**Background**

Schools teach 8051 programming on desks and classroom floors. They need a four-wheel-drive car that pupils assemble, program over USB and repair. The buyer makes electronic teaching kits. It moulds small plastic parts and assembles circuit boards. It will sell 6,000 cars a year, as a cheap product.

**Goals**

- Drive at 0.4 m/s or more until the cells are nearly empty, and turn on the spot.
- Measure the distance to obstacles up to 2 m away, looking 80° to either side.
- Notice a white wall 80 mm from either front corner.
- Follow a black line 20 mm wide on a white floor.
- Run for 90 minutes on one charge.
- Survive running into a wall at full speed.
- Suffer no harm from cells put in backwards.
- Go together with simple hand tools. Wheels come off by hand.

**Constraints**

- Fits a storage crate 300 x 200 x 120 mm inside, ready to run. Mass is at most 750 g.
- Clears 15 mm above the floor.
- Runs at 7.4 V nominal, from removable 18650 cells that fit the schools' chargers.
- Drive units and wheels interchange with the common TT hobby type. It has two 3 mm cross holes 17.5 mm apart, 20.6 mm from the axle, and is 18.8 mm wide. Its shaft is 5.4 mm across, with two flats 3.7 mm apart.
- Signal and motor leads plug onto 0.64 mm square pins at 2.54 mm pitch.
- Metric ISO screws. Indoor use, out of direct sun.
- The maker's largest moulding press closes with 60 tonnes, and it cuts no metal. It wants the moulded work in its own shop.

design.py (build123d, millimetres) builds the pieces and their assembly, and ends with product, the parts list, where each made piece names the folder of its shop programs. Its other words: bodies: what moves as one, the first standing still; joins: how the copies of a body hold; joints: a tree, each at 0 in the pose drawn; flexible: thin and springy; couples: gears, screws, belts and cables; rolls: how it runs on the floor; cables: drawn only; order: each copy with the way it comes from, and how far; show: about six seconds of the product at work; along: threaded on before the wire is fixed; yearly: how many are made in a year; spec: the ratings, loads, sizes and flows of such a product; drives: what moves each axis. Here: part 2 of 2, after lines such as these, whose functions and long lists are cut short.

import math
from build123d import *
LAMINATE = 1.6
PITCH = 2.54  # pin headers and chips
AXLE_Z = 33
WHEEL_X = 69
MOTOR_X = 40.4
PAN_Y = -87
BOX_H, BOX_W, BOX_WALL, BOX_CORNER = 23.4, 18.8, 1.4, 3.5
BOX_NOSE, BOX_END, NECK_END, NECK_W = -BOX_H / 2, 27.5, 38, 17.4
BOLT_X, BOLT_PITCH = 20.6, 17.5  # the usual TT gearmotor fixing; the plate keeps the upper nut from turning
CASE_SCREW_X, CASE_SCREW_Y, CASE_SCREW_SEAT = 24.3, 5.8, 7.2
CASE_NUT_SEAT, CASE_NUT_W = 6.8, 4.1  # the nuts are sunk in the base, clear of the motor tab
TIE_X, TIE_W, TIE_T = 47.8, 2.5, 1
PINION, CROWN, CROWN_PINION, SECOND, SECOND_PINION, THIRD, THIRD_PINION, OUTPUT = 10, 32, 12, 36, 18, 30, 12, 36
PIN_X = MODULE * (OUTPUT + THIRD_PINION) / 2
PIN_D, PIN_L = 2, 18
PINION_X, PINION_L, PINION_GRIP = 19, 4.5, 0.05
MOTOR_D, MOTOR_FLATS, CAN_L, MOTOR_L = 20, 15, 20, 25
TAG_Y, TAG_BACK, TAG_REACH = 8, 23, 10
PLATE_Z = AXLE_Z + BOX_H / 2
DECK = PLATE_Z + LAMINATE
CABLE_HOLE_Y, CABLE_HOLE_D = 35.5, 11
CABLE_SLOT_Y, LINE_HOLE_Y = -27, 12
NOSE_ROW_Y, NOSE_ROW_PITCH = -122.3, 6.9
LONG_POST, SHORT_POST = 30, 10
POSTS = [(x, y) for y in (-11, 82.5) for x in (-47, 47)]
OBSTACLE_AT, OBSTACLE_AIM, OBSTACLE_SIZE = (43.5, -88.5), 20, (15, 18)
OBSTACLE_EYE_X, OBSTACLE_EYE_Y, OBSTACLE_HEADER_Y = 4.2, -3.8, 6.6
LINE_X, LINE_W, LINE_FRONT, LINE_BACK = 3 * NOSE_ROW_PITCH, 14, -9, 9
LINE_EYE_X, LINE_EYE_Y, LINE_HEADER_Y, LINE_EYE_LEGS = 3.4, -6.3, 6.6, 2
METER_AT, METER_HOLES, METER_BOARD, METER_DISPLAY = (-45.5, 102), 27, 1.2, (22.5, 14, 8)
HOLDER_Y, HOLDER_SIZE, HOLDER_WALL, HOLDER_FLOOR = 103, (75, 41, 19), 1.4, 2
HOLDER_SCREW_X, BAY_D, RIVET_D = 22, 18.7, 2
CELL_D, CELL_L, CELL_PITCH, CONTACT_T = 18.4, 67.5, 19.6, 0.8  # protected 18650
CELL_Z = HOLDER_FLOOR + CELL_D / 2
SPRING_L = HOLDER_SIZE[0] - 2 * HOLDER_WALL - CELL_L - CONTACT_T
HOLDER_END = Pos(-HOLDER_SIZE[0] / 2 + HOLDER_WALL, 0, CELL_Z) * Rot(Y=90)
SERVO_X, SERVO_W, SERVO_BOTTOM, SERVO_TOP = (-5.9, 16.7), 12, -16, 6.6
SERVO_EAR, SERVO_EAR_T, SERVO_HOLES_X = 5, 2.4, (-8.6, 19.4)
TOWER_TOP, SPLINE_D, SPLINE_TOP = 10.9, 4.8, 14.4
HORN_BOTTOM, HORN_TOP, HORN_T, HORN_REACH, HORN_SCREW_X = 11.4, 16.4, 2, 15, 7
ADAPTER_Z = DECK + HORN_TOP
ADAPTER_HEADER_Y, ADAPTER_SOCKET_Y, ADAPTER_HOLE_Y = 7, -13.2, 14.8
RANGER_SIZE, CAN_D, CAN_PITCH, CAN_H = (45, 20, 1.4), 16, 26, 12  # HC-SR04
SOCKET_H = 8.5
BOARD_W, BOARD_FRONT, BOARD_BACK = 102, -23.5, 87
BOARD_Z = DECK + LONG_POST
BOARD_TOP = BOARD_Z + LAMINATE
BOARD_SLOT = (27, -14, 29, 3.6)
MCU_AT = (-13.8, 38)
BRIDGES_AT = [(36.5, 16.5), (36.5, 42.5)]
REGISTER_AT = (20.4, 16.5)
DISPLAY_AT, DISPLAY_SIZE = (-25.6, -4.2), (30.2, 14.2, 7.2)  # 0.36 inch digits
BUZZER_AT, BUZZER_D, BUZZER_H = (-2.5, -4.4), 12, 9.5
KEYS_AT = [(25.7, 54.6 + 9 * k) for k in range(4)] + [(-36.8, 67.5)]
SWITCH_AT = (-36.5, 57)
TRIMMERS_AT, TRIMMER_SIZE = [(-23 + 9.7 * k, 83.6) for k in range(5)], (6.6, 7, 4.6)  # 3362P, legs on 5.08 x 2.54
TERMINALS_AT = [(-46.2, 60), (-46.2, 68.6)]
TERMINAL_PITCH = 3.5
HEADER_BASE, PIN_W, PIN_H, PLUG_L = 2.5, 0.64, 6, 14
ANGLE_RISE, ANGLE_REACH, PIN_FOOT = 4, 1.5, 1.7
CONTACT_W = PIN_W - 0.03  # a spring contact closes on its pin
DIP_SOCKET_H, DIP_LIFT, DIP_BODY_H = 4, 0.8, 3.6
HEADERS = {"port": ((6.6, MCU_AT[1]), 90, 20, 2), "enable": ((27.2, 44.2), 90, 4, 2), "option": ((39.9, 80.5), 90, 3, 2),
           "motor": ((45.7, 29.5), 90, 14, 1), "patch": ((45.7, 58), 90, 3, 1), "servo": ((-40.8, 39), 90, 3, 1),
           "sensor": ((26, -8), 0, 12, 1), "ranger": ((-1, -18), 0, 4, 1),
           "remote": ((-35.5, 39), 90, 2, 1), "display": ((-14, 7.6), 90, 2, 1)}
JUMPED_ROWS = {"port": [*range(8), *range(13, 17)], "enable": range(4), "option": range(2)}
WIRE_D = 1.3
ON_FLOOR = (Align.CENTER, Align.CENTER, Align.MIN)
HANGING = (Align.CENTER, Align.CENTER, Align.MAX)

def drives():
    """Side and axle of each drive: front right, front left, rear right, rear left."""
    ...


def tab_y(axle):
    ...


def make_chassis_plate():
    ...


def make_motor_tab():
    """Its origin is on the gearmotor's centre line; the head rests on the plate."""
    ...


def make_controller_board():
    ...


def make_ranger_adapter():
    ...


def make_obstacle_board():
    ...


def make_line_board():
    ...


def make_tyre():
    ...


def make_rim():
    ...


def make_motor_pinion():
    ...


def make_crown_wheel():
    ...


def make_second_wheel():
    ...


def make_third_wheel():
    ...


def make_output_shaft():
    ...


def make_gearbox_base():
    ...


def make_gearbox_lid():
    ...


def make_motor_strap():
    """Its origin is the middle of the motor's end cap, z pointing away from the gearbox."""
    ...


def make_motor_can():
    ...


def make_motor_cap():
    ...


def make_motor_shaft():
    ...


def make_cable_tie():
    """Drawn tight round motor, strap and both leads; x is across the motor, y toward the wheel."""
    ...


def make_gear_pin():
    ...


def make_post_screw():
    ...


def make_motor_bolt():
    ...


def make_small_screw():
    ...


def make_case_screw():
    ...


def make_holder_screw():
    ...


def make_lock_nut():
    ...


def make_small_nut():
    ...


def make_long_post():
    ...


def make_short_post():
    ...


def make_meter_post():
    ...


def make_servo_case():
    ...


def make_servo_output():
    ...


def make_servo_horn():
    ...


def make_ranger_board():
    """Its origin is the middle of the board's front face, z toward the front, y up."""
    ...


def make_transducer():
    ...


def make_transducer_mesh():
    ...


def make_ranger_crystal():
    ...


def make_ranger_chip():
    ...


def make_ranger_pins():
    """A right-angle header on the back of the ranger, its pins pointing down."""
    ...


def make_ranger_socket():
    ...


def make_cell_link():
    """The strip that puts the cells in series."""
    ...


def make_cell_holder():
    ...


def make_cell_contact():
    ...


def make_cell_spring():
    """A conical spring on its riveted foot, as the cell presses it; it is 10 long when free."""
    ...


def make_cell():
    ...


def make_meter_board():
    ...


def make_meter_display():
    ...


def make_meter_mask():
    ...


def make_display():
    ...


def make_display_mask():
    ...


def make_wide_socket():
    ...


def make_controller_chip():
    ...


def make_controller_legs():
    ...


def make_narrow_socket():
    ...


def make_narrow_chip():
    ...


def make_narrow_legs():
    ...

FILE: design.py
def make_buzzer():
    with BuildPart() as buzzer:
        Cylinder(BUZZER_D / 2, BUZZER_H, align=ON_FLOOR)
        with Locations((0, 0, BUZZER_H)):
            Hole(1, depth=2)
    return buzzer.part


def make_buzzer_seal():
    with BuildPart() as seal:
        with BuildSketch(Plane.XY.offset(BUZZER_H)):
            Circle(BUZZER_D / 2 - 0.2)
            with Locations((-5, 0)):
                SlotOverall(9, 5)
        extrude(amount=0.2)
    return seal.part


def make_key_body():
    with BuildPart() as body:
        Box(6, 6, 3.2, align=ON_FLOOR)
        with GridLocations(6.3, 4.5, 2, 2):
            Box(0.6, 0.8, 2, align=ON_FLOOR)
    return body.part


def make_key_cover():
    with BuildPart() as cover:
        with BuildSketch(Plane.XY.offset(3.2)):
            RectangleRounded(6.2, 6.2, 0.4)
            Circle(1.9, mode=Mode.SUBTRACT)
        extrude(amount=0.4)
    return cover.part


def make_key_button():
    with BuildPart() as button:
        with Locations((0, 0, 3.2)):
            Cylinder(1.9, 2.2, align=ON_FLOOR)
        fillet(button.edges().sort_by(Axis.Z)[-1], 0.4)
        with Locations(button.faces().sort_by(Axis.Z)[-1]):
            Hole(0.8, depth=0.3)
    return button.part


def make_power_switch():
    with BuildPart() as switch:
        Box(8.5, 8.5, 8, align=ON_FLOOR)
        Box(4.4, 4.4, 10, align=ON_FLOOR)
        Box(3, 2.4, 13.5, align=ON_FLOOR)
        chamfer(switch.edges().group_by(Axis.Z)[-1], 0.3)
    return switch.part


def make_trimmer():
    with BuildPart() as trimmer:
        Box(*TRIMMER_SIZE, align=ON_FLOOR)
        fillet(trimmer.edges().filter_by(Axis.Z), 0.8)
        with Locations((0, 0, TRIMMER_SIZE[2])):
            Hole(2, depth=0.5)
            Cylinder(1.7, 0.5, align=HANGING)
            Box(2.8, 0.6, 2, mode=Mode.SUBTRACT)
            Box(0.6, 2.8, 2, mode=Mode.SUBTRACT)
    return trimmer.part


def make_header(along, across):
    """The insulating strip of a pin header."""
    with BuildPart() as strip:
        with BuildSketch():
            Rectangle(along * PITCH, across * PITCH)
            with GridLocations(PITCH, across * PITCH, along + 1, 2):
                Rectangle(0.5, 0.5, rotation=45, mode=Mode.SUBTRACT)
        extrude(amount=HEADER_BASE)
        with GridLocations(PITCH, PITCH, along, across):
            Box(CONTACT_W, CONTACT_W, HEADER_BASE, align=ON_FLOOR, mode=Mode.SUBTRACT)
            Cylinder(PIN_FOOT / 2 + 0.1, 0.3, align=ON_FLOOR, mode=Mode.SUBTRACT)
    return strip.part


def upright_pin(height):
    """A header's pin from its soldered foot up."""
    with BuildPart(mode=Mode.PRIVATE) as pin:
        Cylinder(PIN_FOOT / 2, 0.2, align=ON_FLOOR)
        Box(PIN_W, PIN_W, height, align=ON_FLOOR)
    return pin.part


def make_header_pin():
    return upright_pin(HEADER_BASE + PIN_H)


def make_angle_pin():
    """It rises from the strip and turns toward +y."""
    with BuildPart() as pin:
        add(upright_pin(ANGLE_RISE + PIN_W / 2))
        with Locations((0, 0, ANGLE_RISE)):
            Box(PIN_W, ANGLE_REACH + PIN_H, PIN_W, align=(Align.CENTER, Align.MIN, Align.CENTER))
    return pin.part


def make_jumper():
    with BuildPart() as jumper:
        Box(2 * PITCH - 0.1, PITCH - 0.14, PIN_H + 0.3, align=ON_FLOOR)
        chamfer(jumper.edges().filter_by(Axis.Z), 0.25)
        with GridLocations(PITCH, 0, 2, 1):
            Box(CONTACT_W, CONTACT_W, 20, mode=Mode.SUBTRACT)
        with Locations((0, 0, PIN_H + 0.3)):
            Box(3.6, 1.1, 1.6, mode=Mode.SUBTRACT)
    return jumper.part


def make_plug(ways):
    with BuildPart() as plug:
        Box(ways * PITCH - 0.1, PITCH - 0.1, PLUG_L, align=ON_FLOOR)
        with GridLocations(PITCH, 0, ways, 1):
            Box(CONTACT_W, CONTACT_W, PIN_H, align=ON_FLOOR, mode=Mode.SUBTRACT)
            with Locations((0, 0, PLUG_L)):
                Box(1.7, 1.7, PLUG_L - PIN_H, align=HANGING, mode=Mode.SUBTRACT)
            with Locations((0, -PITCH / 2, 6)):  # window of the contact's latch
                Box(1.4, 0.8, 4, mode=Mode.SUBTRACT)
    return plug.part


def lamp():
    """A 5 mm lamp with its flange on z = 0."""
    with BuildPart(mode=Mode.PRIVATE) as lens:
        Cylinder(2.5, 8.6, align=ON_FLOOR)
        fillet(lens.edges().sort_by(Axis.Z)[-1], 2.4)
        Cylinder(2.9, 1, align=ON_FLOOR)
    return lens.part


def make_upright_lamp():
    """It stands off the board on its legs."""
    with BuildPart() as upright:
        with Locations((0, 0, LINE_EYE_LEGS)):
            add(lamp())
        with GridLocations(PITCH, 0, 2, 1):
            Box(0.5, 0.5, LINE_EYE_LEGS, align=ON_FLOOR)
    return upright.part


def make_lying_lamp():
    """Its legs are bent so that it looks toward -y."""
    with BuildPart() as bent:
        with Locations(Location((0, -0.9, 3), (90, 0, 0))):
            add(lamp())
        with GridLocations(PITCH, 0, 2, 1):
            Box(0.5, 0.5, 3.25, align=ON_FLOOR)
            with Locations((0, 0, 3)):
                Box(0.5, 1, 0.5, align=(Align.CENTER, Align.MAX, Align.CENTER))
    return bent.part


# ---------------------------------------------------------------- places
FLIP = Rot(X=180)
BOXES = [Plane(origin=(side * MOTOR_X, y, AXLE_Z), x_dir=(0, -math.copysign(1, y), 0), z_dir=(side, 0, 0)).location for side, y in drives()]
MOTOR = Plane(origin=(BOX_END, 0, 0), x_dir=(0, 0, 1), z_dir=(-1, 0, 0)).location
STRAP = Plane(origin=(BOX_END + MOTOR_L, 0, 0), x_dir=(0, 0, 1), z_dir=(1, 0, 0)).location
WHEELS = [Plane(origin=(side * WHEEL_X, y, AXLE_Z), x_dir=(0, -1, 0), z_dir=(side, 0, 0)).location for side, y in drives()]
TABS = [Plane(origin=(side * MOTOR_X + x, tab_y(y), AXLE_Z), x_dir=(0, 1, 0), z_dir=(1, 0, 0)).location for side, y in drives() for x in (-BOX_W / 2 - LAMINATE, BOX_W / 2)]
BOLTS = [box * Pos(BOLT_X, y) for box in BOXES for y in (-BOLT_PITCH / 2, BOLT_PITCH / 2)]
OBSTACLES = [Pos(side * OBSTACLE_AT[0], OBSTACLE_AT[1], DECK + SHORT_POST) * Rot(Z=side * OBSTACLE_AIM) for side in (-1, 1)]
LINES = [Pos(side * LINE_X, NOSE_ROW_Y, PLATE_Z - SHORT_POST - LAMINATE) for side in (-1, 1)]
SENSOR_HEADERS = [at * Pos(0, OBSTACLE_HEADER_Y, LAMINATE) for at in OBSTACLES] + [at * Pos(0, LINE_HEADER_Y, LAMINATE) for at in LINES]
SENSOR_PLUGS = [at * Pos(0, ANGLE_REACH, ANGLE_RISE) * Rot(X=-90) * Rot(Z=180) for at in SENSOR_HEADERS]
POST_FEET = [Pos(x, y, DECK) for x, y in POSTS]
SHORT_FEET = [at * Pos(Z=-SHORT_POST) for at in OBSTACLES] + [at * Pos(Z=LAMINATE) for at in LINES]
METER = Pos(*METER_AT, DECK + SHORT_POST) * Rot(Z=90)
METER_FEET = [METER * Pos(end * METER_HOLES / 2, 0, -SHORT_POST) for end in (-1, 1)]
HOLDER = Pos(0, HOLDER_Y, DECK)
CELLS = [HOLDER * Rot(Z=turn) * HOLDER_END * Pos(Y=CELL_PITCH / 2) for turn in (0, 180)]
HOLDER_SCREWS = [HOLDER * Pos(X=end * HOLDER_SCREW_X) for end in (-1, 1)]
SERVO = Pos(0, PAN_Y, DECK)
ADAPTER = Pos(0, PAN_Y, ADAPTER_Z)
RANGER_FOOT = ADAPTER * Pos(0, ADAPTER_SOCKET_Y - PITCH / 2, LAMINATE + SOCKET_H) * Rot(X=90)
RANGER = RANGER_FOOT * Pos(0, RANGER_SIZE[1] / 2, RANGER_SIZE[2])
CANS = [RANGER * Pos(side * CAN_PITCH / 2, 0) for side in (-1, 1)]
ADAPTER_HEADER = ADAPTER * Pos(0, ADAPTER_HEADER_Y, LAMINATE)


def on_board(at, turn=0):
    return Pos(*at, BOARD_TOP) * Rot(Z=turn)


def on_header(name, first=None, ways=1):
    """Where a header stands; with first, where a plug sits on so many pins from that one on."""
    at, turn, along, _ = HEADERS[name]
    seat = Pos() if first is None else Pos((first + (ways - along) / 2) * PITCH, 0, HEADER_BASE)
    return on_board(at, turn) * seat


JUMPERS = [on_header(name, row) * Rot(Z=90) for name, rows in JUMPED_ROWS.items() for row in rows] + [on_header(name, 0, 2) for name in ("remote", "display")]
MOTOR_PLUGS = [on_header("motor", 3 * k, 2) for k in range(4)]
BOARD_PLUGS = [on_header("sensor", 3 * k, 3) for k in range(4)] + [on_header("servo", 0, 3), on_header("patch", 0, 3), on_header("motor", 11, 3)]
RANGER_PLUGS = [on_header("ranger", 0, 4), ADAPTER_HEADER * Pos(Z=HEADER_BASE)]
PINS = [on_header(name) * at for name, (_, _, along, across) in HEADERS.items() for at in GridLocations(PITCH, PITCH, along, across)]
PINS += [ADAPTER_HEADER * at for at in GridLocations(PITCH, 0, 4, 1)]
ANGLE_PINS = [header * at for header in SENSOR_HEADERS for at in GridLocations(PITCH, 0, 3, 1)]
NARROW_AT = [*BRIDGES_AT, REGISTER_AT]

if __name__ == "__main__":
    tab, base, lid, strap, pin = make_motor_tab(), make_gearbox_base(), make_gearbox_lid(), make_motor_strap(), make_gear_pin()
    can, cap, rotor, pinion = make_motor_can(), make_motor_cap(), make_motor_shaft(), make_motor_pinion()
    crown, second, third, shaft = make_crown_wheel(), make_second_wheel(), make_third_wheel(), make_output_shaft()
    rim, tyre = make_rim(), make_tyre()
    case_screw, bolt, nut, post_screw, small_screw = make_case_screw(), make_motor_bolt(), make_lock_nut(), make_post_screw(), make_small_screw()
    long_post, short_post, meter_post = make_long_post(), make_short_post(), make_meter_post()
    small_nut, holder_screw, tie = make_small_nut(), make_holder_screw(), make_cable_tie()
    obstacle_board, line_board, lying, upright = make_obstacle_board(), make_line_board(), make_lying_lamp(), make_upright_lamp()
    header_pin, angle_pin = make_header_pin(), make_angle_pin()
    cell, contact, spring = make_cell(), make_cell_contact(), make_cell_spring()
    transducer, mesh, ranger_chip = make_transducer(), make_transducer_mesh(), make_ranger_chip()
    narrow_socket, narrow_chip, narrow_legs = make_narrow_socket(), make_narrow_chip(), make_narrow_legs()
    key_body, key_cover, key_button, trimmer, jumper = make_key_body(), make_key_cover(), make_key_button(), make_trimmer(), make_jumper()
    header_2, header_3, header_4, plug_2, plug_3, plug_4 = *(make_header(n, 1) for n in (2, 3, 4)), *(make_plug(n) for n in (2, 3, 4))
    seated = Pos(Z=DIP_SOCKET_H)
    assembly = Compound(children=[
        Pos(Z=PLATE_Z) * make_chassis_plate(),  # Chassis plate-1
        *[at * tab for at in TABS],  # Motor tab
        *[at * FLIP * base for at in BOXES],  # Gearbox base
        *[at * lid for at in BOXES],  # Gearbox lid
        *[at * Pos(PIN_X, 0, -PIN_L / 2) * pin for at in BOXES],  # Gear pin
        *[at * Pos(PIN_X, 0) * crown for at in BOXES],  # Crown wheel
        *[at * second for at in BOXES],  # Second wheel
        *[at * Pos(PIN_X, 0) * third for at in BOXES],  # Third wheel
        *[at * shaft for at in BOXES],  # Output shaft
        *[at * MOTOR * can for at in BOXES],  # Motor can
        *[at * MOTOR * cap for at in BOXES],  # Motor cap
        *[at * MOTOR * rotor for at in BOXES],  # Motor shaft
        *[at * MOTOR * Pos(Z=BOX_END - PINION_X - PINION_L) * pinion for at in BOXES],  # Motor pinion
        *[at * STRAP * strap for at in BOXES],  # Motor strap
        *[at * Pos(X=TIE_X) * Rot(X=90) * Rot(Y=90) * tie for at in BOXES],  # Cable tie
        *[at * Pos(CASE_SCREW_X, y, CASE_SCREW_SEAT) * case_screw for at in BOXES for y in (-CASE_SCREW_Y, CASE_SCREW_Y)],  # Case screw
        *[at * Pos(CASE_SCREW_X, y, -CASE_NUT_SEAT) * FLIP * small_nut for at in BOXES for y in (-CASE_SCREW_Y, CASE_SCREW_Y)],  # Case nut
        *[at * Pos(Z=BOX_W / 2 + LAMINATE) * bolt for at in BOLTS],  # Motor bolt
        *[at * Pos(Z=-BOX_W / 2 - LAMINATE) * FLIP * nut for at in BOLTS],  # Motor nut
        *[at * rim for at in WHEELS],  # Rim
        *[at * tyre for at in WHEELS],  # Tyre
        *[at * long_post for at in POST_FEET],  # Long post
        *[at * short_post for at in SHORT_FEET],  # Short post
        *[at * Pos(Z=-LAMINATE) * FLIP * post_screw for at in POST_FEET + SHORT_FEET],  # Post screw
        *[at * Pos(Z=LONG_POST + LAMINATE) * post_screw for at in POST_FEET],  # Post screw
        *[at * Pos(Z=SHORT_POST + LAMINATE) * post_screw for at in SHORT_FEET],  # Post screw
        *[at * obstacle_board for at in OBSTACLES],  # Obstacle board
        *[at * Pos(OBSTACLE_EYE_X, OBSTACLE_EYE_Y, LAMINATE) * lying for at in OBSTACLES],  # Obstacle emitter
        *[at * Pos(-OBSTACLE_EYE_X, OBSTACLE_EYE_Y, LAMINATE) * lying for at in OBSTACLES],  # Obstacle receiver
        *[at * line_board for at in LINES],  # Line board
        *[at * Pos(-LINE_EYE_X, LINE_EYE_Y) * FLIP * upright for at in LINES],  # Line emitter
        *[at * Pos(LINE_EYE_X, LINE_EYE_Y) * FLIP * upright for at in LINES],  # Line receiver
        *[at * header_3 for at in SENSOR_HEADERS],  # Angle header
        *[at * angle_pin for at in ANGLE_PINS],  # Angle pin
        SERVO * make_servo_case(),  # Servo case-1
        SERVO * make_servo_output(),  # Servo output-1
        SERVO * make_servo_horn(),  # Servo horn-1
        *[SERVO * Pos(x, 0, SERVO_EAR_T) * small_screw for x in SERVO_HOLES_X],  # Servo screw
        *[SERVO * Pos(x, 0, -LAMINATE) * FLIP * small_nut for x in SERVO_HOLES_X],  # Servo nut
        ADAPTER * small_screw,  # Horn screw-1
        ADAPTER * make_ranger_adapter(),  # Ranger adapter-1
        *[ADAPTER * Pos(side * HORN_SCREW_X, 0, LAMINATE) * small_screw for side in (-1, 1)],  # Adapter screw
        *[ADAPTER * Pos(side * HORN_SCREW_X, 0, -HORN_T) * FLIP * small_nut for side in (-1, 1)],  # Adapter nut
        ADAPTER * Pos(0, ADAPTER_SOCKET_Y, LAMINATE) * make_ranger_socket(),  # Ranger socket-1
        RANGER * make_ranger_board(),  # Ranger board-1
        RANGER_FOOT * make_ranger_pins(),  # Ranger pins-1
        RANGER * Pos(0, RANGER_SIZE[1] / 2 - 2.8) * make_ranger_crystal(),  # Ranger crystal-1
        *[RANGER * Pos(x, 1, -RANGER_SIZE[2]) * ranger_chip for x in (-15, 0, 15)],  # Ranger chip
        *[at * transducer for at in CANS],  # Transducer
        *[at * Pos(Z=CAN_H - 1.2) * mesh for at in CANS],  # Transducer mesh
        HOLDER * make_cell_holder(),  # Cell holder-1
        HOLDER * HOLDER_END * make_cell_link(),  # Cell link-1
        *[at * spring for at in CELLS],  # Cell spring
        *[at * Pos(Z=SPRING_L + CELL_L + CONTACT_T) * FLIP * contact for at in CELLS],  # Cell contact
        *[at * Pos(Z=SPRING_L) * cell for at in CELLS],  # Cell
        *[at * Pos(Z=HOLDER_FLOOR) * holder_screw for at in HOLDER_SCREWS],  # Holder screw
        *[at * Pos(Z=-LAMINATE) * FLIP * nut for at in HOLDER_SCREWS],  # Holder nut
        *[at * meter_post for at in METER_FEET],  # Meter post
        *[at * Pos(Z=-LAMINATE) * FLIP * small_screw for at in METER_FEET],  # Meter screw
        *[at * Pos(Z=SHORT_POST + METER_BOARD) * small_screw for at in METER_FEET],  # Meter screw
        METER * make_meter_board(),  # Meter board-1
        METER * Pos(Z=METER_BOARD) * make_meter_display(),  # Meter display-1
        METER * Pos(Z=METER_BOARD) * make_meter_mask(),  # Meter mask-1
        Pos(Z=BOARD_Z) * make_controller_board(),  # Controller board-1
        on_board(MCU_AT) * make_wide_socket(),  # Wide socket-1
        on_board(MCU_AT) * seated * make_controller_chip(),  # Controller chip-1
        on_board(MCU_AT) * seated * make_controller_legs(),  # Controller legs-1
        *[on_board(at) * narrow_socket for at in NARROW_AT],  # Narrow socket
        *[on_board(at) * seated * narrow_chip for at in BRIDGES_AT],  # Bridge chip
        *[on_board(at) * seated * narrow_legs for at in BRIDGES_AT],  # Bridge legs
        on_board(REGISTER_AT) * seated * narrow_chip,  # Register chip-1
        on_board(REGISTER_AT) * seated * narrow_legs,  # Register legs-1
        on_board(DISPLAY_AT, 180) * make_display(),  # Display-1
        on_board(DISPLAY_AT, 180) * make_display_mask(),  # Display mask-1
        on_board(BUZZER_AT) * make_buzzer(),  # Buzzer-1
        on_board(BUZZER_AT) * make_buzzer_seal(),  # Buzzer seal-1
        *[on_board(at) * key_body for at in KEYS_AT],  # Key body
        *[on_board(at) * key_cover for at in KEYS_AT],  # Key cover
        *[on_board(at) * key_button for at in KEYS_AT],  # Key button
        on_board(SWITCH_AT) * make_power_switch(),  # Power switch-1
        *[on_board(at) * trimmer for at in TRIMMERS_AT],  # Trimmer
        on_header("port") * make_header(*HEADERS["port"][2:]),  # Port header-1
        on_header("enable") * make_header(*HEADERS["enable"][2:]),  # Enable header-1
        on_header("option") * make_header(*HEADERS["option"][2:]),  # Option header-1
        on_header("motor") * make_header(*HEADERS["motor"][2:]),  # Motor header-1
        on_header("sensor") * make_header(*HEADERS["sensor"][2:]),  # Sensor header-1
        *[on_header(name) * header_2 for name in ("remote", "display")],  # Two-pin header
        *[on_header(name) * header_3 for name in ("servo", "patch")],  # Three-pin header
        *[at * header_4 for at in (on_header("ranger"), ADAPTER_HEADER)],  # Four-pin header
        *[at * header_pin for at in PINS],  # Header pin
        *[at * jumper for at in JUMPERS],  # Jumper
        *[at * plug_2 for at in MOTOR_PLUGS],  # Two-way plug
        *[at * plug_3 for at in BOARD_PLUGS + SENSOR_PLUGS],  # Three-way plug
        *[at * plug_4 for at in RANGER_PLUGS],  # Four-way plug
    ])


# ---------------------------------------------------------------- leads
COLOURS = {"yellow": "#f2dc3c", "orange": "#f5821f", "red": "#d8202a", "brown": "#7a4030", "green": "#3fbf7a", "blue": "#2a6fd0",
           "purple": "#8a4fb0", "white": "#f0f0f0", "black": "#1c1c1e", "tan": "#d9a878"}
FLAT_X, FLAT_Y, FLAT_Z = Vector(1.4, 0, 0), Vector(0, 1.4, 0), Vector(0, 0, 1.4)


def ribbon(colours, stations, on_head=0):
    """Wires side by side through stations (point, step from wire to wire); the last on_head stations turn with the ranger."""
    wires, names = [], colours.split()
    for k, name in enumerate(names):
        points = [Vector(point) + Vector(step) * (k - (len(names) - 1) / 2) for point, step in stations]
        chords = [(b - a).normalized() for a, b in zip(points, points[1:])]
        ways = [chords[0], *((a + b).normalized() for a, b in zip(chords[1:-2], chords[2:-1])), chords[-1]]
        ways = [chords[0], *ways, chords[-1]]
        bodies = ["frame"] * (len(points) - on_head) + ["head"] * on_head
        wires.append({"d": WIRE_D, "finish": f"{COLOURS[name]} plastic", "through": [[b, list(p), list(w)] for b, p, w in zip(bodies, points, ways)]})
    return wires


def out_of(plug, way=1):
    """The two stations by which a ribbon leaves its plug."""
    step = ((plug * Pos(X=way * PITCH)).position - plug.position)
    return [((plug * Pos(Z=z)).position, step) for z in (PIN_H, PLUG_L + 1)]


def into(plug, way=1):
    return out_of(plug, way)[::-1]


def along(step, *points):
    return [(point, step) for point in points]


def down_the_slot(plug):
    x, y, top = plug.position.X, plug.position.Y, plug.position.Z + PLUG_L
    slot_x = max(x, BOARD_SLOT[0] - BOARD_SLOT[2] / 2 + 3.5)
    return [*out_of(plug), *along(FLAT_X * 1.3, (x, y - 6, top + 7), (x, y - 12, top + 1)),
            *along(FLAT_X, (slot_x, y - 9, top - 8), (slot_x, BOARD_SLOT[1], BOARD_TOP), (slot_x, BOARD_SLOT[1], BOARD_Z - 2))]


def motor_lead(plug, box, colours):
    x, y, top = plug.position.X, plug.position.Y, plug.position.Z + PLUG_L
    bend, tied, tags = ((box * Pos(x, 0, 0.5 - TAG_REACH - lift)).position for x, lift in ((TIE_X - 8, 5), (TIE_X - 3, 0), (BOX_END + TAG_BACK, 0)))
    side, hole_y = math.copysign(1, tags.X), CABLE_HOLE_Y + (-1.5 if tags.Y < 2 else 1.5)
    spread = Vector(0, 0, 2 * TAG_Y)
    return ribbon(colours, [*out_of(plug), *along(FLAT_Y * 1.3, (x + 4.5, y, top + 5.5), (x + 9.5, y, top + 0.5)),
                            *along(FLAT_Y, (x + 9, y, BOARD_Z), (x, y, BOARD_Z - 9), (14, hole_y, DECK + 15 - side), (2 * side, hole_y, DECK + 4), (2 * side, hole_y, PLATE_Z - 2)),
                            ((5 * side, hole_y - 9, AXLE_Z), FLAT_Z), ((19 * side, bend.Y + 5, AXLE_Z), FLAT_Z * 4),
                            (bend, spread * 0.8), (tied, spread), (tags, spread)])


def out_of_terminal(at):
    x, z, step = -BOARD_W / 2, BOARD_TOP + 3, Vector(0, TERMINAL_PITCH, 0)
    return along(step, (x + 1.5, at[1], z), (x - 0.5, at[1], z), (x - 5, at[1], z - 4.5), (x - 2, at[1] - 1, z - 12))


def leads():
    servo_exit = (SERVO * Pos(SERVO_X[0], 0, SERVO_BOTTOM + 3)).position
    rivets, meter_z = Vector(HOLDER_SIZE[0] / 2, HOLDER_Y, DECK + CELL_Z), DECK + SHORT_POST
    patch_from, patch_to = ((plug * Pos(Z=PLUG_L)).position for plug in BOARD_PLUGS[5:])
    wires = ribbon("yellow orange red brown", [
        *out_of(RANGER_PLUGS[0]), *along(FLAT_X * 1.3, (-1, -22.5, 99.5), (-1, -27, 95)),
        *along(FLAT_X, (-3, -26.5, 80), (-11, -17, 67), (-17, -7, 61), (-19, -7, 52), (-18, -15.5, 48), (-14, -25, 50), (-10, -35, 62), (-4, -42, 80), (0, -55, 96), (0, -74, 96)),
        *into(RANGER_PLUGS[1])], on_head=2)
    wires += ribbon("orange red brown", [
        *out_of(BOARD_PLUGS[4]), *along(FLAT_Y * 1.3, (-46, 40, 99.5), (-52.5, 40.5, 92)), *along(FLAT_Y, (-55.5, 41, 80), (-54, 39, 71)),
        *along(Vector(-1, 1, 0), (-50.5, 30, 64), (-49, 16.5, 53)), *along(-FLAT_X, (-48, 5, 49)), *along(Vector(-0.4, -1.3, 0), (-39, 1, 54), (-22, 1, 60)),
        *along(-FLAT_X, (-7, -11, 63), (-3, -21, 63), (-3.5, -27, 57), (-5, CABLE_SLOT_Y, DECK + 2), (-5, CABLE_SLOT_Y, PLATE_Z - 2), (-6, -35, 34), (-13, -66, 33)),
        *along(Vector(-1, -1, 0), (-14.5, -82, servo_exit.Z)), *along(-FLAT_Y, servo_exit - Vector(2, 0, 0), servo_exit)])
    wires += ribbon("orange yellow green", [
        *down_the_slot(BOARD_PLUGS[0]), ((12, -6, 68), FLAT_X), *along(FLAT_Y, (0, 3, 68), (-15, 3, 67)),
        *along(-FLAT_X, (-25, -11, 63), (-27.7, -34, 63), (-30.5, -53, 63)), *into(SENSOR_PLUGS[0])])
    wires += ribbon("red tan black", [
        *down_the_slot(BOARD_PLUGS[1]), ((20, -8, 67), FLAT_X), ((12, -4, 63), FLAT_Y),
        *along(-FLAT_X, (5, -14, 62), (17.8, -35, 62), (30, -52, 63)), *into(SENSOR_PLUGS[1])])
    for k, (side, colours) in enumerate(((-1, "white purple red"), (1, "blue green white"))):
        hole = (0, LINE_HOLE_Y - 1.5 * side)
        wires += ribbon(colours, [
            *down_the_slot(BOARD_PLUGS[2 + k]),
            *along(FLAT_X, (28 + 7 * k, -5, 65 - 4 * k), (12, 7, 58 - 2 * k), (*hole, DECK + 3), (*hole, PLATE_Z - 2), (3 * side + 2, 0, 35 + side), (3 * side + 3, -28, 36), (13 * side, -62, 38), (side * LINE_X, -78, 38.2)),
            *into(SENSOR_PLUGS[2 + k], -1)])
    for plug, box, colours in zip(MOTOR_PLUGS, BOXES, ("orange yellow", "green yellow", "purple white", "blue green")):
        wires += motor_lead(plug, box, colours)
    wires += ribbon("black white red", [
        *out_of(BOARD_PLUGS[5]), *along(FLAT_Y * 1.3, patch_from + (4.5, 0, 5.5), patch_from + (10, 0, 0.5)), (patch_from + (11, 0, -6), FLAT_Y),
        ((patch_from + patch_to) / 2 + (11, 0, -13), -FLAT_Z),
        (patch_to + (11, 0, -6), -FLAT_Y), *along(FLAT_Y * -1.3, patch_to + (10, 0, 0.5), patch_to + (4.5, 0, 5.5)), *into(BOARD_PLUGS[6], -1)])
    wires += ribbon("red black", [*out_of_terminal(TERMINALS_AT[1]), *along(FLAT_Y, (-47, 62, 57)), *along(FLAT_X, (-41, 54, 49)), *along(-FLAT_Y, (-32, 50, 50), (10, 66, 52)),
                                  ((36, 77, 53), Vector(-1, -1, 0)), ((42.5, 90, 55), Vector(-1.4, -5, 0)), *along(Vector(0, -CELL_PITCH, 0), rivets + Vector(3, -1, 0), rivets)])
    wires += ribbon("red black", [*out_of_terminal(TERMINALS_AT[0]), ((-46, 62, 61), Vector(-1, 1, 0)),
                                  *along(-FLAT_X, (-41, 72, 52), (-40.6, 91, 49), (-40.6, 97, meter_z - 2), (-40.6, 97, meter_z))])
    return wires


# ---------------------------------------------------------------- product
def copies(name, count, first=1):
    return [f"{name}-{k}" for k in range(first, first + count)]


def put(names, way, travel):
    return {"put": [names] if isinstance(names, str) else names, "from": list(way), "travel": travel}


def made(folder, material, finish):
    return {"folder": folder, "material": material, "finish": finish}


def bought(name, finish, material, grams, **more):
    return {"bought": name, "finish": finish, "material": material, "grams": grams, **more}


def tapped(d, pitch, *spans):
    return [{"male": False, "d": d, "pitch": pitch, "from": [0, 0, a], "to": [0, 0, b]} for a, b in spans]


UP, DOWN = (0, 0, 1), (0, 0, -1)
DRIVES = ["front right", "front left", "rear right", "rear left"]
YELLOW, BLACK, WHITE = "#f7e11c plastic", "#1d1d20 plastic", "#f2f2ee plastic"
MOTOR_NAME = "130-size brushed DC motor 3-6 V, 9600 rpm, 0.6 A stall, knurled shaft"
SERVO_NAME = "SG90 micro servo 4.8-6 V, 0.18 N m"
RANGER_NAME = "HC-SR04 ultrasonic ranger module 5 V 15 mA"
HOLDER_NAME = "holder for two 18650 cells in series, with spring contacts and leads"
METER_NAME = "three-digit voltmeter module 4.5-30 V, two wires"
DISPLAY_NAME = "four-digit seven-segment LED display, common anode"
HEADER_NAME = "breakaway pin header, pitch 2.54, 3 A"
ANGLE_NAME = "right-angle pin header 1 x 3, pitch 2.54"
KEY_NAME = "tactile key 6 x 6, 12 V 50 mA"
EMITTER_NAME = "5 mm infrared emitter 940 nm 20 mA, 15 mW/sr, half angle 17 degrees"
RECEIVER_NAME = "5 mm infrared phototransistor, 3 mA at 1 mW/cm2, half angle 15 degrees"

bodies, joints, couples, joins, order = {"frame": []}, [], [], [], []
for n, (name, (side, _), box) in enumerate(zip(DRIVES, drives(), BOXES), 1):
    out, back = (side, 0, 0), list((box * Pos(X=1)).position - box.position)
    train = [("wheel", 0, [f"Output shaft-{n}", f"Rim-{n}", f"Tyre-{n}"]), ("third wheel", PIN_X, [f"Third wheel-{n}"]), ("second wheel", 0, [f"Second wheel-{n}"]),
             ("crown wheel", PIN_X, [f"Crown wheel-{n}"]), ("rotor", BOX_END, [f"Motor pinion-{n}", f"Motor shaft-{n}"])]
    for part, x, members in train:
        bodies[f"{name} {part}"] = members
        joints.append({"name": f"{name} {part}", "type": "hinge", "on": "frame", "moves": f"{name} {part}",
                       "at": list((box * Pos(X=x)).position), "axis": back if part == "rotor" else [1, 0, 0]})
    ratios = (-OUTPUT / THIRD_PINION, -THIRD / SECOND_PINION, -SECOND / CROWN_PINION, side * CROWN / PINION)
    for (driver, _, a), (follower, _, b), ratio in zip(train, train[1:], ratios):
        couples.append({"follows": f"{name} {follower}", "drive": f"{name} {driver}", "ratio": ratio, "between": [b[0], a[0]]})
    joins += [[f"Motor pinion-{n}", f"Motor shaft-{n}", "press"], [f"Rim-{n}", f"Output shaft-{n}", "press"], [f"Tyre-{n}", f"Rim-{n}", "press"],
              [f"Motor strap-{n}", f"Gearbox lid-{n}", "snap"], [f"Motor strap-{n}", f"Gearbox base-{n}", "snap"], [f"Cable tie-{n}", f"Motor strap-{n}", "tie"]]
    order += [
        {"group": f"{name} motor", "steps": [{"put": [f"Motor can-{n}", f"Motor cap-{n}", f"Motor shaft-{n}"]}, put(f"Motor pinion-{n}", [-v for v in back], 10)]},
        {"group": f"{name} gearmotor", "steps": [
            {"put": [f"Gearbox base-{n}"]}, put(f"Gear pin-{n}", out, 22), put(f"Crown wheel-{n}", out, 20), put(f"Second wheel-{n}", out, 15), put(f"@{name} motor", out, 20),
            put(f"Third wheel-{n}", out, 12), put(f"Output shaft-{n}", out, 32), put(f"Gearbox lid-{n}", out, 24), put(copies("Case screw", 2, 2 * n - 1), out, 21),
            put(copies("Case nut", 2, 2 * n - 1), (-side, 0, 0), 10),
            put(f"Motor strap-{n}", back, 30), {"put": [f"Cable tie-{n}"], "in_place": "tied"}]},
        {"group": f"{name} wheel", "steps": [{"put": [f"Rim-{n}"]}, put(f"Tyre-{n}", out, 30)]}]

bodies["head"] = ["Servo output-1", "Servo horn-1", "Horn screw-1", "Ranger adapter-1", *copies("Adapter screw", 2), *copies("Adapter nut", 2), "Ranger socket-1", "Four-way plug-2"]
RANGER_PARTS = ["Ranger board-1", "Ranger pins-1", "Ranger crystal-1", *copies("Ranger chip", 3), *copies("Transducer", 2), *copies("Transducer mesh", 2)]
bodies["head"] += RANGER_PARTS
joints.append({"name": "pan", "type": "hinge", "on": "frame", "moves": "head", "at": [0, PAN_Y, DECK + TOWER_TOP], "axis": [0, 0, 1], "range": [-90, 90]})

SOLDERED = ["Wide socket-1", *copies("Narrow socket", 3), "Power switch-1", *copies("Trimmer", 5)]
SOLDERED_UNITS = [["Display-1", "Display mask-1"], ["Buzzer-1", "Buzzer seal-1"], *([f"Key body-{n}", f"Key cover-{n}", f"Key button-{n}"] for n in range(1, 6))]
CHIPS = [("Controller legs-1", "Controller chip-1", "Wide socket-1"), ("Bridge legs-1", "Bridge chip-1", "Narrow socket-1"),
         ("Bridge legs-2", "Bridge chip-2", "Narrow socket-2"), ("Register legs-1", "Register chip-1", "Narrow socket-3")]
STRIPS = {"port": "Port header-1", "enable": "Enable header-1", "option": "Option header-1", "motor": "Motor header-1", "sensor": "Sensor header-1",
          "remote": "Two-pin header-1", "display": "Two-pin header-2", "servo": "Three-pin header-1", "patch": "Three-pin header-2", "ranger": "Four-pin header-1"}
HEADER_UNITS, numbered = [], 0
for name, (_, _, length, rows) in HEADERS.items():
    HEADER_UNITS.append([STRIPS[name], *copies("Header pin", length * rows, numbered + 1)])
    numbered += length * rows
ADAPTER_UNIT = ["Four-pin header-2", *copies("Header pin", 4, numbered + 1)]
bodies["head"] += ADAPTER_UNIT

joins += [[part, "Controller board-1", "solder"] for part in SOLDERED + [unit[0] for unit in SOLDERED_UNITS] + [pin for _, *pins in HEADER_UNITS for pin in pins]]
joins += [[legs, socket, "press"] for legs, _, socket in CHIPS]
for kind, seats, ways in (("Jumper", JUMPERS, 2), ("Two-way plug", MOTOR_PLUGS, 2), ("Three-way plug", BOARD_PLUGS, 3), ("Four-way plug", RANGER_PLUGS, 4)):
    for n, seat in enumerate(seats, 1):
        nearest = sorted(range(len(PINS)), key=lambda k: (PINS[k].position - seat.position).length)
        joins += [[f"{kind}-{n}", f"Header pin-{k + 1}", "press"] for k in nearest[:ways]]
joins += [[part, "Ranger adapter-1", "solder"] for part in ("Ranger socket-1", *ADAPTER_UNIT[1:])] + [["Ranger pins-1", "Ranger socket-1", "press"]]
joins += [[f"Cell-{n}", "Cell holder-1", "snap"] for n in (1, 2)]
for n in (1, 2):
    for kind, header, way in (("Obstacle", n, UP), ("Line", n + 2, DOWN)):
        eyes, board = [f"{kind} emitter-{n}", f"{kind} receiver-{n}"], f"{kind} board-{n}"
        pins, plug = copies("Angle pin", 3, 3 * header - 2), SENSOR_PLUGS[header - 1]
        joins += [[part, board, "solder"] for part in eyes + pins] + [[f"Three-way plug-{7 + header}", pin, "press"] for pin in pins]
        order.append({"group": f"{kind.lower()} module {n}", "steps": [
            {"put": [board]}, put(eyes, way, 10), put([f"Angle header-{header}", *pins], UP, 10), put(f"Three-way plug-{7 + header}", (plug * Pos(Z=1)).position - plug.position, 10)]})
order += [
    {"group": "controller", "steps": [
        {"put": ["Controller board-1"]}, put(SOLDERED, UP, 20), *(put(unit, UP, 20) for unit in SOLDERED_UNITS + HEADER_UNITS), *(put([legs, chip], UP, 20) for legs, chip, _ in CHIPS),
        *(put(copies("Jumper", len(JUMPERS))[k::2], UP, 20) for k in (0, 1))]},
    {"group": "adapter", "steps": [
        {"put": ["Ranger adapter-1"]}, put("Ranger socket-1", UP, 12), put(ADAPTER_UNIT, UP, 12), put("Servo horn-1", DOWN, 8), put(copies("Adapter screw", 2), UP, 14), put(copies("Adapter nut", 2), DOWN, 8)]},
    {"put": ["Chassis plate-1"]},
    put(copies("Long post", 4) + copies("Short post", 2) + copies("Meter post", 2), UP, 10),
    put(copies("Post screw", 6) + copies("Meter screw", 2), DOWN, 12),
    put(["Servo case-1", "Servo output-1"], UP, 25), put(copies("Servo screw", 2), UP, 16), put(copies("Servo nut", 2), DOWN, 18),
    put(copies("Short post", 2, 3), DOWN, 10), put(copies("Post screw", 2, 15), UP, 12),
    put(["@line module 1", "@line module 2"], DOWN, 15), put(copies("Post screw", 2, 7), DOWN, 15),
    put(["Cell holder-1", "Cell link-1", *copies("Cell spring", 2), *copies("Cell contact", 2)], UP, 25), put(copies("Holder screw", 2), UP, 25), put(copies("Holder nut", 2), DOWN, 10),
    put(copies("Motor tab", 8), UP, 30)]
for n, (name, (side, _)) in enumerate(zip(DRIVES, drives()), 1):
    order += [put(f"@{name} gearmotor", DOWN, 30), put(copies("Motor bolt", 2, 2 * n - 1), (side, 0, 0), 35), put(copies("Motor nut", 2, 2 * n - 1), (-side, 0, 0), 10)]
order += [
    put(["@obstacle module 1", "@obstacle module 2"], UP, 15), put(copies("Post screw", 2, 13), UP, 15),
    put(["Meter board-1", "Meter display-1", "Meter mask-1"], UP, 25), put(copies("Meter screw", 2, 3), UP, 20),
    put("@adapter", UP, 15), put("Horn screw-1", UP, 18), put(RANGER_PARTS, UP, 15),
    put("@controller", UP, 20), put(copies("Post screw", 4, 9), UP, 20),
    put(copies("Two-way plug", 4) + copies("Four-way plug", 2), UP, 15), *(put(copies("Three-way plug", 7)[k::2], UP, 15) for k in (0, 1)),
    *(put(f"@{name} wheel", (side, 0, 0), 30) for name, (side, _) in zip(DRIVES, drives())),
    {"put": ["Cell-2"], "path": [[0, 0, 11.5], [0, 25, 25]]}, put("Cell-1", UP, 25)]  # the front cell slips in under the controller's edge

product = {
    "name": "Four-wheel-drive 8051 teaching car",
    "yearly": 6000,
    "pieces": {
        "Chassis plate": made("chassis_plate", "FR4", "#26262a plastic"),
        "Motor tab": made("motor_tab", "FR4", "#26262a plastic"),
        "Controller board": made("controller_board", "FR4", "#2fa35a plastic"),
        "Ranger adapter": made("ranger_adapter", "FR4", "#2fa35a plastic"),
        "Obstacle board": made("obstacle_board", "FR4", "#2fa35a plastic"),
        "Line board": made("line_board", "FR4", "#26262a plastic"),
        "Rim": made("rim", "ABS", YELLOW),
        "Tyre": made("tyre", "rubber NR", "black rubber"),
        "Gearbox base": made("gearbox_base", "ABS", YELLOW),
        "Gearbox lid": made("gearbox_lid", "ABS", YELLOW),
        "Motor strap": made("motor_strap", "PP", "clear") | {"flexible": True},
        "Motor pinion": made("motor_pinion", "PA6", WHITE),
        "Crown wheel": made("crown_wheel", "acetal (POM)", WHITE),
        "Second wheel": made("second_wheel", "PA6", WHITE),
        "Third wheel": made("third_wheel", "acetal (POM)", WHITE),
        "Output shaft": made("output_shaft", "acetal (POM)", WHITE),
        "Gear pin": {"bought": f"ISO2338 {PIN_D}x{PIN_L}"},
        "Motor can": bought(MOTOR_NAME, "zinc steel", "steel", 15),
        "Motor cap": bought(MOTOR_NAME, BLACK, "PA6", 1.5),
        "Motor shaft": bought(MOTOR_NAME, "steel", "steel", 0.9),  # the armature's mass is counted with the can
        "Case screw": {"bought": "ISO7045 M2x16"},
        "Case nut": {"bought": "ISO4032 M2"},
        "Motor bolt": {"bought": "ISO7045 M3x28"},
        "Motor nut": {"bought": "ISO10511 M3"},
        "Post screw": {"bought": "ISO7045 M3x6"},
        "Holder screw": {"bought": "ISO10642 M3x8"},
        "Holder nut": {"bought": "ISO10511 M3"},
        "Servo screw": {"bought": "ISO7045 M2x6"},
        "Servo nut": {"bought": "ISO4032 M2"},
        "Horn screw": {"bought": "ISO7045 M2x6"},
        "Meter screw": {"bought": "ISO7045 M2x6"},
        "Adapter screw": {"bought": "ISO7045 M2x6"},
        "Adapter nut": {"bought": "ISO4032 M2"},
        "Cable tie": bought("cable tie 2.5 x 100, cut short", WHITE, "PA6", 0.25, flexible=True),
        "Long post": bought("hexagon brass spacer M3 x 30, tapped both ends", "brass", "brass", 4.5, threads=tapped(3, 0.5, (0, 8), (LONG_POST, LONG_POST - 8))),
        "Short post": bought("hexagon brass spacer M3 x 10, tapped through", "brass", "brass", 1.3, threads=tapped(3, 0.5, (0, SHORT_POST))),
        "Meter post": bought("hexagon brass spacer M2 x 10, tapped through", "brass", "brass", 0.7, threads=tapped(2, 0.4, (0, SHORT_POST))),
        "Servo case": bought(SERVO_NAME, "#2323b4 plastic", "PC", 8.5),
        "Servo output": bought(SERVO_NAME, WHITE, "acetal", 0.5, threads=tapped(2, 0.4, (SPLINE_TOP, SPLINE_TOP - 5))),
        "Servo horn": bought("two-armed horn for a 20-tooth micro spline", WHITE, "PA6", 0.5),
        "Ranger board": bought(RANGER_NAME, "#23599c plastic", "FR4", 2.6),
        "Ranger pins": bought(RANGER_NAME, BLACK, "PBT", 0.3),
        "Ranger crystal": bought(RANGER_NAME, "nickel", "steel", 0.5),
        "Ranger chip": bought(RANGER_NAME, BLACK, "epoxy", 0.15),
        "Transducer": bought(RANGER_NAME, "aluminium", "aluminium", 2.2),
        "Transducer mesh": bought(RANGER_NAME, "#2c2c30 plastic", "PA6", 0.1),
        "Ranger socket": bought("socket strip 1 x 4, pitch 2.54", BLACK, "PBT", 0.3),
        "Cell holder": bought(HOLDER_NAME, BLACK, "PP", 14),
        "Cell link": bought(HOLDER_NAME, "nickel", "steel", 0.3),
        "Cell spring": bought(HOLDER_NAME, "nickel", "spring steel", 0.4),
        "Cell contact": bought(HOLDER_NAME, "nickel", "steel", 0.3),
        "Cell": bought("CELL 18650 lithium-ion 3.7 V 2200 mAh with protection", "#f0962d plastic", "steel", 46),
        "Meter board": bought(METER_NAME, "#2fa35a plastic", "FR4", 1.2),
        "Meter display": bought(METER_NAME, WHITE, "epoxy", 2.5),
        "Meter mask": bought(METER_NAME, "#3a3a3e plastic", "PET", 0.1),
        "Obstacle emitter": bought(f"{EMITTER_NAME}, legs bent", "clear", "epoxy", 0.3),
        "Obstacle receiver": bought(f"{RECEIVER_NAME}, legs bent", "#15151c plastic", "epoxy", 0.3),
        "Line emitter": bought(EMITTER_NAME, "clear", "epoxy", 0.3),
        "Line receiver": bought(RECEIVER_NAME, "#15151c plastic", "epoxy", 0.3),
        "Angle header": bought(ANGLE_NAME, BLACK, "PBT", 0.06),
        "Angle pin": bought(ANGLE_NAME, "tin", "brass", 0.05),
        "Wide socket": bought("DIP socket, 40 pins", BLACK, "PBT", 2.5),
        "Narrow socket": bought("DIP socket, 16 pins", BLACK, "PBT", 0.8),
        "Controller chip": bought("STC89C52RC 8051 controller 5 V, DIP-40", "#3c3c40 plastic", "epoxy", 5),
        "Controller legs": bought("STC89C52RC 8051 controller 5 V, DIP-40", "tin", "copper", 1),
        "Bridge chip": bought("L293D dual bridge 0.6 A, 1.2 A peak, DIP-16", "#303034 plastic", "epoxy", 0.8),
        "Bridge legs": bought("L293D dual bridge 0.6 A, 1.2 A peak, DIP-16", "tin", "copper", 0.3),
        "Register chip": bought("74HC595 shift register 5 V, DIP-16", "#303034 plastic", "epoxy", 0.8),
        "Register legs": bought("74HC595 shift register 5 V, DIP-16", "tin", "copper", 0.3),
        "Display": bought(DISPLAY_NAME, WHITE, "epoxy", 4),
        "Display mask": bought(DISPLAY_NAME, "#4a4a50 plastic", "PET", 0.1),
        "Buzzer": bought("buzzer 5 V 30 mA with washing seal", BLACK, "PBT", 1.6),
        "Buzzer seal": bought("buzzer 5 V 30 mA with washing seal", WHITE, "PET", 0.02),
        "Key body": bought(KEY_NAME, BLACK, "PA6", 0.2),
        "Key cover": bought(KEY_NAME, "nickel", "steel", 0.05),
        "Key button": bought(KEY_NAME, "#fbd52a plastic", "PA6", 0.03),
        "Power switch": bought("latching push switch 8.5 x 8.5, two poles, 30 V 0.3 A", WHITE, "PA6", 0.8),
        "Trimmer": bought("3362P trimmer 10 kilohm 0.5 W", WHITE, "PA6", 0.3),
        "Port header": bought(HEADER_NAME, BLACK, "PBT", 0.8),
        "Header pin": bought(HEADER_NAME, "tin", "brass", 0.04),
        "Enable header": bought(HEADER_NAME, BLACK, "PBT", 0.16),
        "Option header": bought(HEADER_NAME, BLACK, "PBT", 0.12),
        "Motor header": bought(HEADER_NAME, BLACK, "PBT", 0.28),
        "Sensor header": bought(HEADER_NAME, BLACK, "PBT", 0.24),
        "Two-pin header": bought(HEADER_NAME, BLACK, "PBT", 0.04),
        "Three-pin header": bought(HEADER_NAME, BLACK, "PBT", 0.06),
        "Four-pin header": bought(HEADER_NAME, BLACK, "PBT", 0.08),
        "Jumper": bought("jumper cap, pitch 2.54", "#ffcf26 plastic", "PBT", 0.1),
        "Two-way plug": bought("crimp plug, 2 ways, pitch 2.54, 3 A", BLACK, "PBT", 0.3),
        "Three-way plug": bought("crimp plug, 3 ways, pitch 2.54, 3 A", BLACK, "PBT", 0.4),
        "Four-way plug": bought("crimp plug, 4 ways, pitch 2.54, 3 A", BLACK, "PBT", 0.5),
    },
    "bodies": bodies,
    "joins": joins,
    "joints": joints,
    "couples": couples,
    "rolls": {"along": [0, -1, 0], "wheels": [[f"{name} wheel", f"Tyre-{n}"] for n, name in enumerate(DRIVES, 1)]},
    "drives": [{"joint": f"{name} wheel", "by": [f"Motor can-{n}", f"Motor shaft-{n}"], "rated": 0.03, "peak": 0.08, "speed": 1200} for n, name in enumerate(DRIVES, 1)]
    + [{"joint": "pan", "by": ["Servo case-1", "Servo output-1"], "rated": 0.06, "peak": 0.18, "speed": 500}],
    # Battery rail: two 18650 cells, 7.4 V (8.4 V full), 0.9 A running and 3 A with everything stalled. Red and black pair to the rear terminal,
    #   then a resettable fuse (holds 1.6 A, opens at 2.8 A) and two 12 A transistors back to back, which block reversed cells and by which the
    #   latching switch cuts drives and logic alike. The voltmeter hangs on the front terminal, behind the transistors and a 0.1 A fuse of its own.
    # 5 V rail: AP63205 step-down converter on the controller, 2 A; 0.3 A for controller, display, buzzer, ranger and the four infrared modules,
    #   0.8 A with the servo stalled.
    # USB rail: 5 V from the computer, 20 mA, for the serial converter alone, which so keeps its port while the switch cold-starts the controller.
    # Wheel motors, 0.6 A each at stall: one channel each of two L293D on the battery rail; a pair each from the left-edge header, through the
    #   plate's rear hole and under the cable tie, to the motor's tags, each plug's front pin to the lower tag. The rear gearmotors lie turned over,
    #   so the board crosses their pairs, and one state of the inputs drives all four wheels the same way. They have no brake or encoder.
    # The patch lead joins P2.3 to the enables of the right side and P2.4 to those of the left, which rest high; pulses on them set the speed.
    # Pan servo, 5 V, 0.5 A at stall: pulse from P2.7; brown, red and orange lead through the plate's cross slot.
    # Ranger: trigger P2.5, echo P2.6; four-wire ribbon with a loop of slack to the adapter.
    # Obstacle and line modules: three-wire ribbons through the controller's slot to the sensor header, the quad comparator and P3.4 to P3.7.
    "cables": leads(),
    "order": order,
    "show": [{"move": {"roll": 160}, "seconds": 1.5}, {"move": {"pan": 80}, "seconds": 0.8}, {"move": {"pan": -80}, "seconds": 1.2},
             {"move": {"pan": 0}, "seconds": 0.7}, {"move": {"roll": 0}, "seconds": 1.8}],
    "spec": {"size": [164, 260, None], "grams": 630, "volts": 7.4},
}
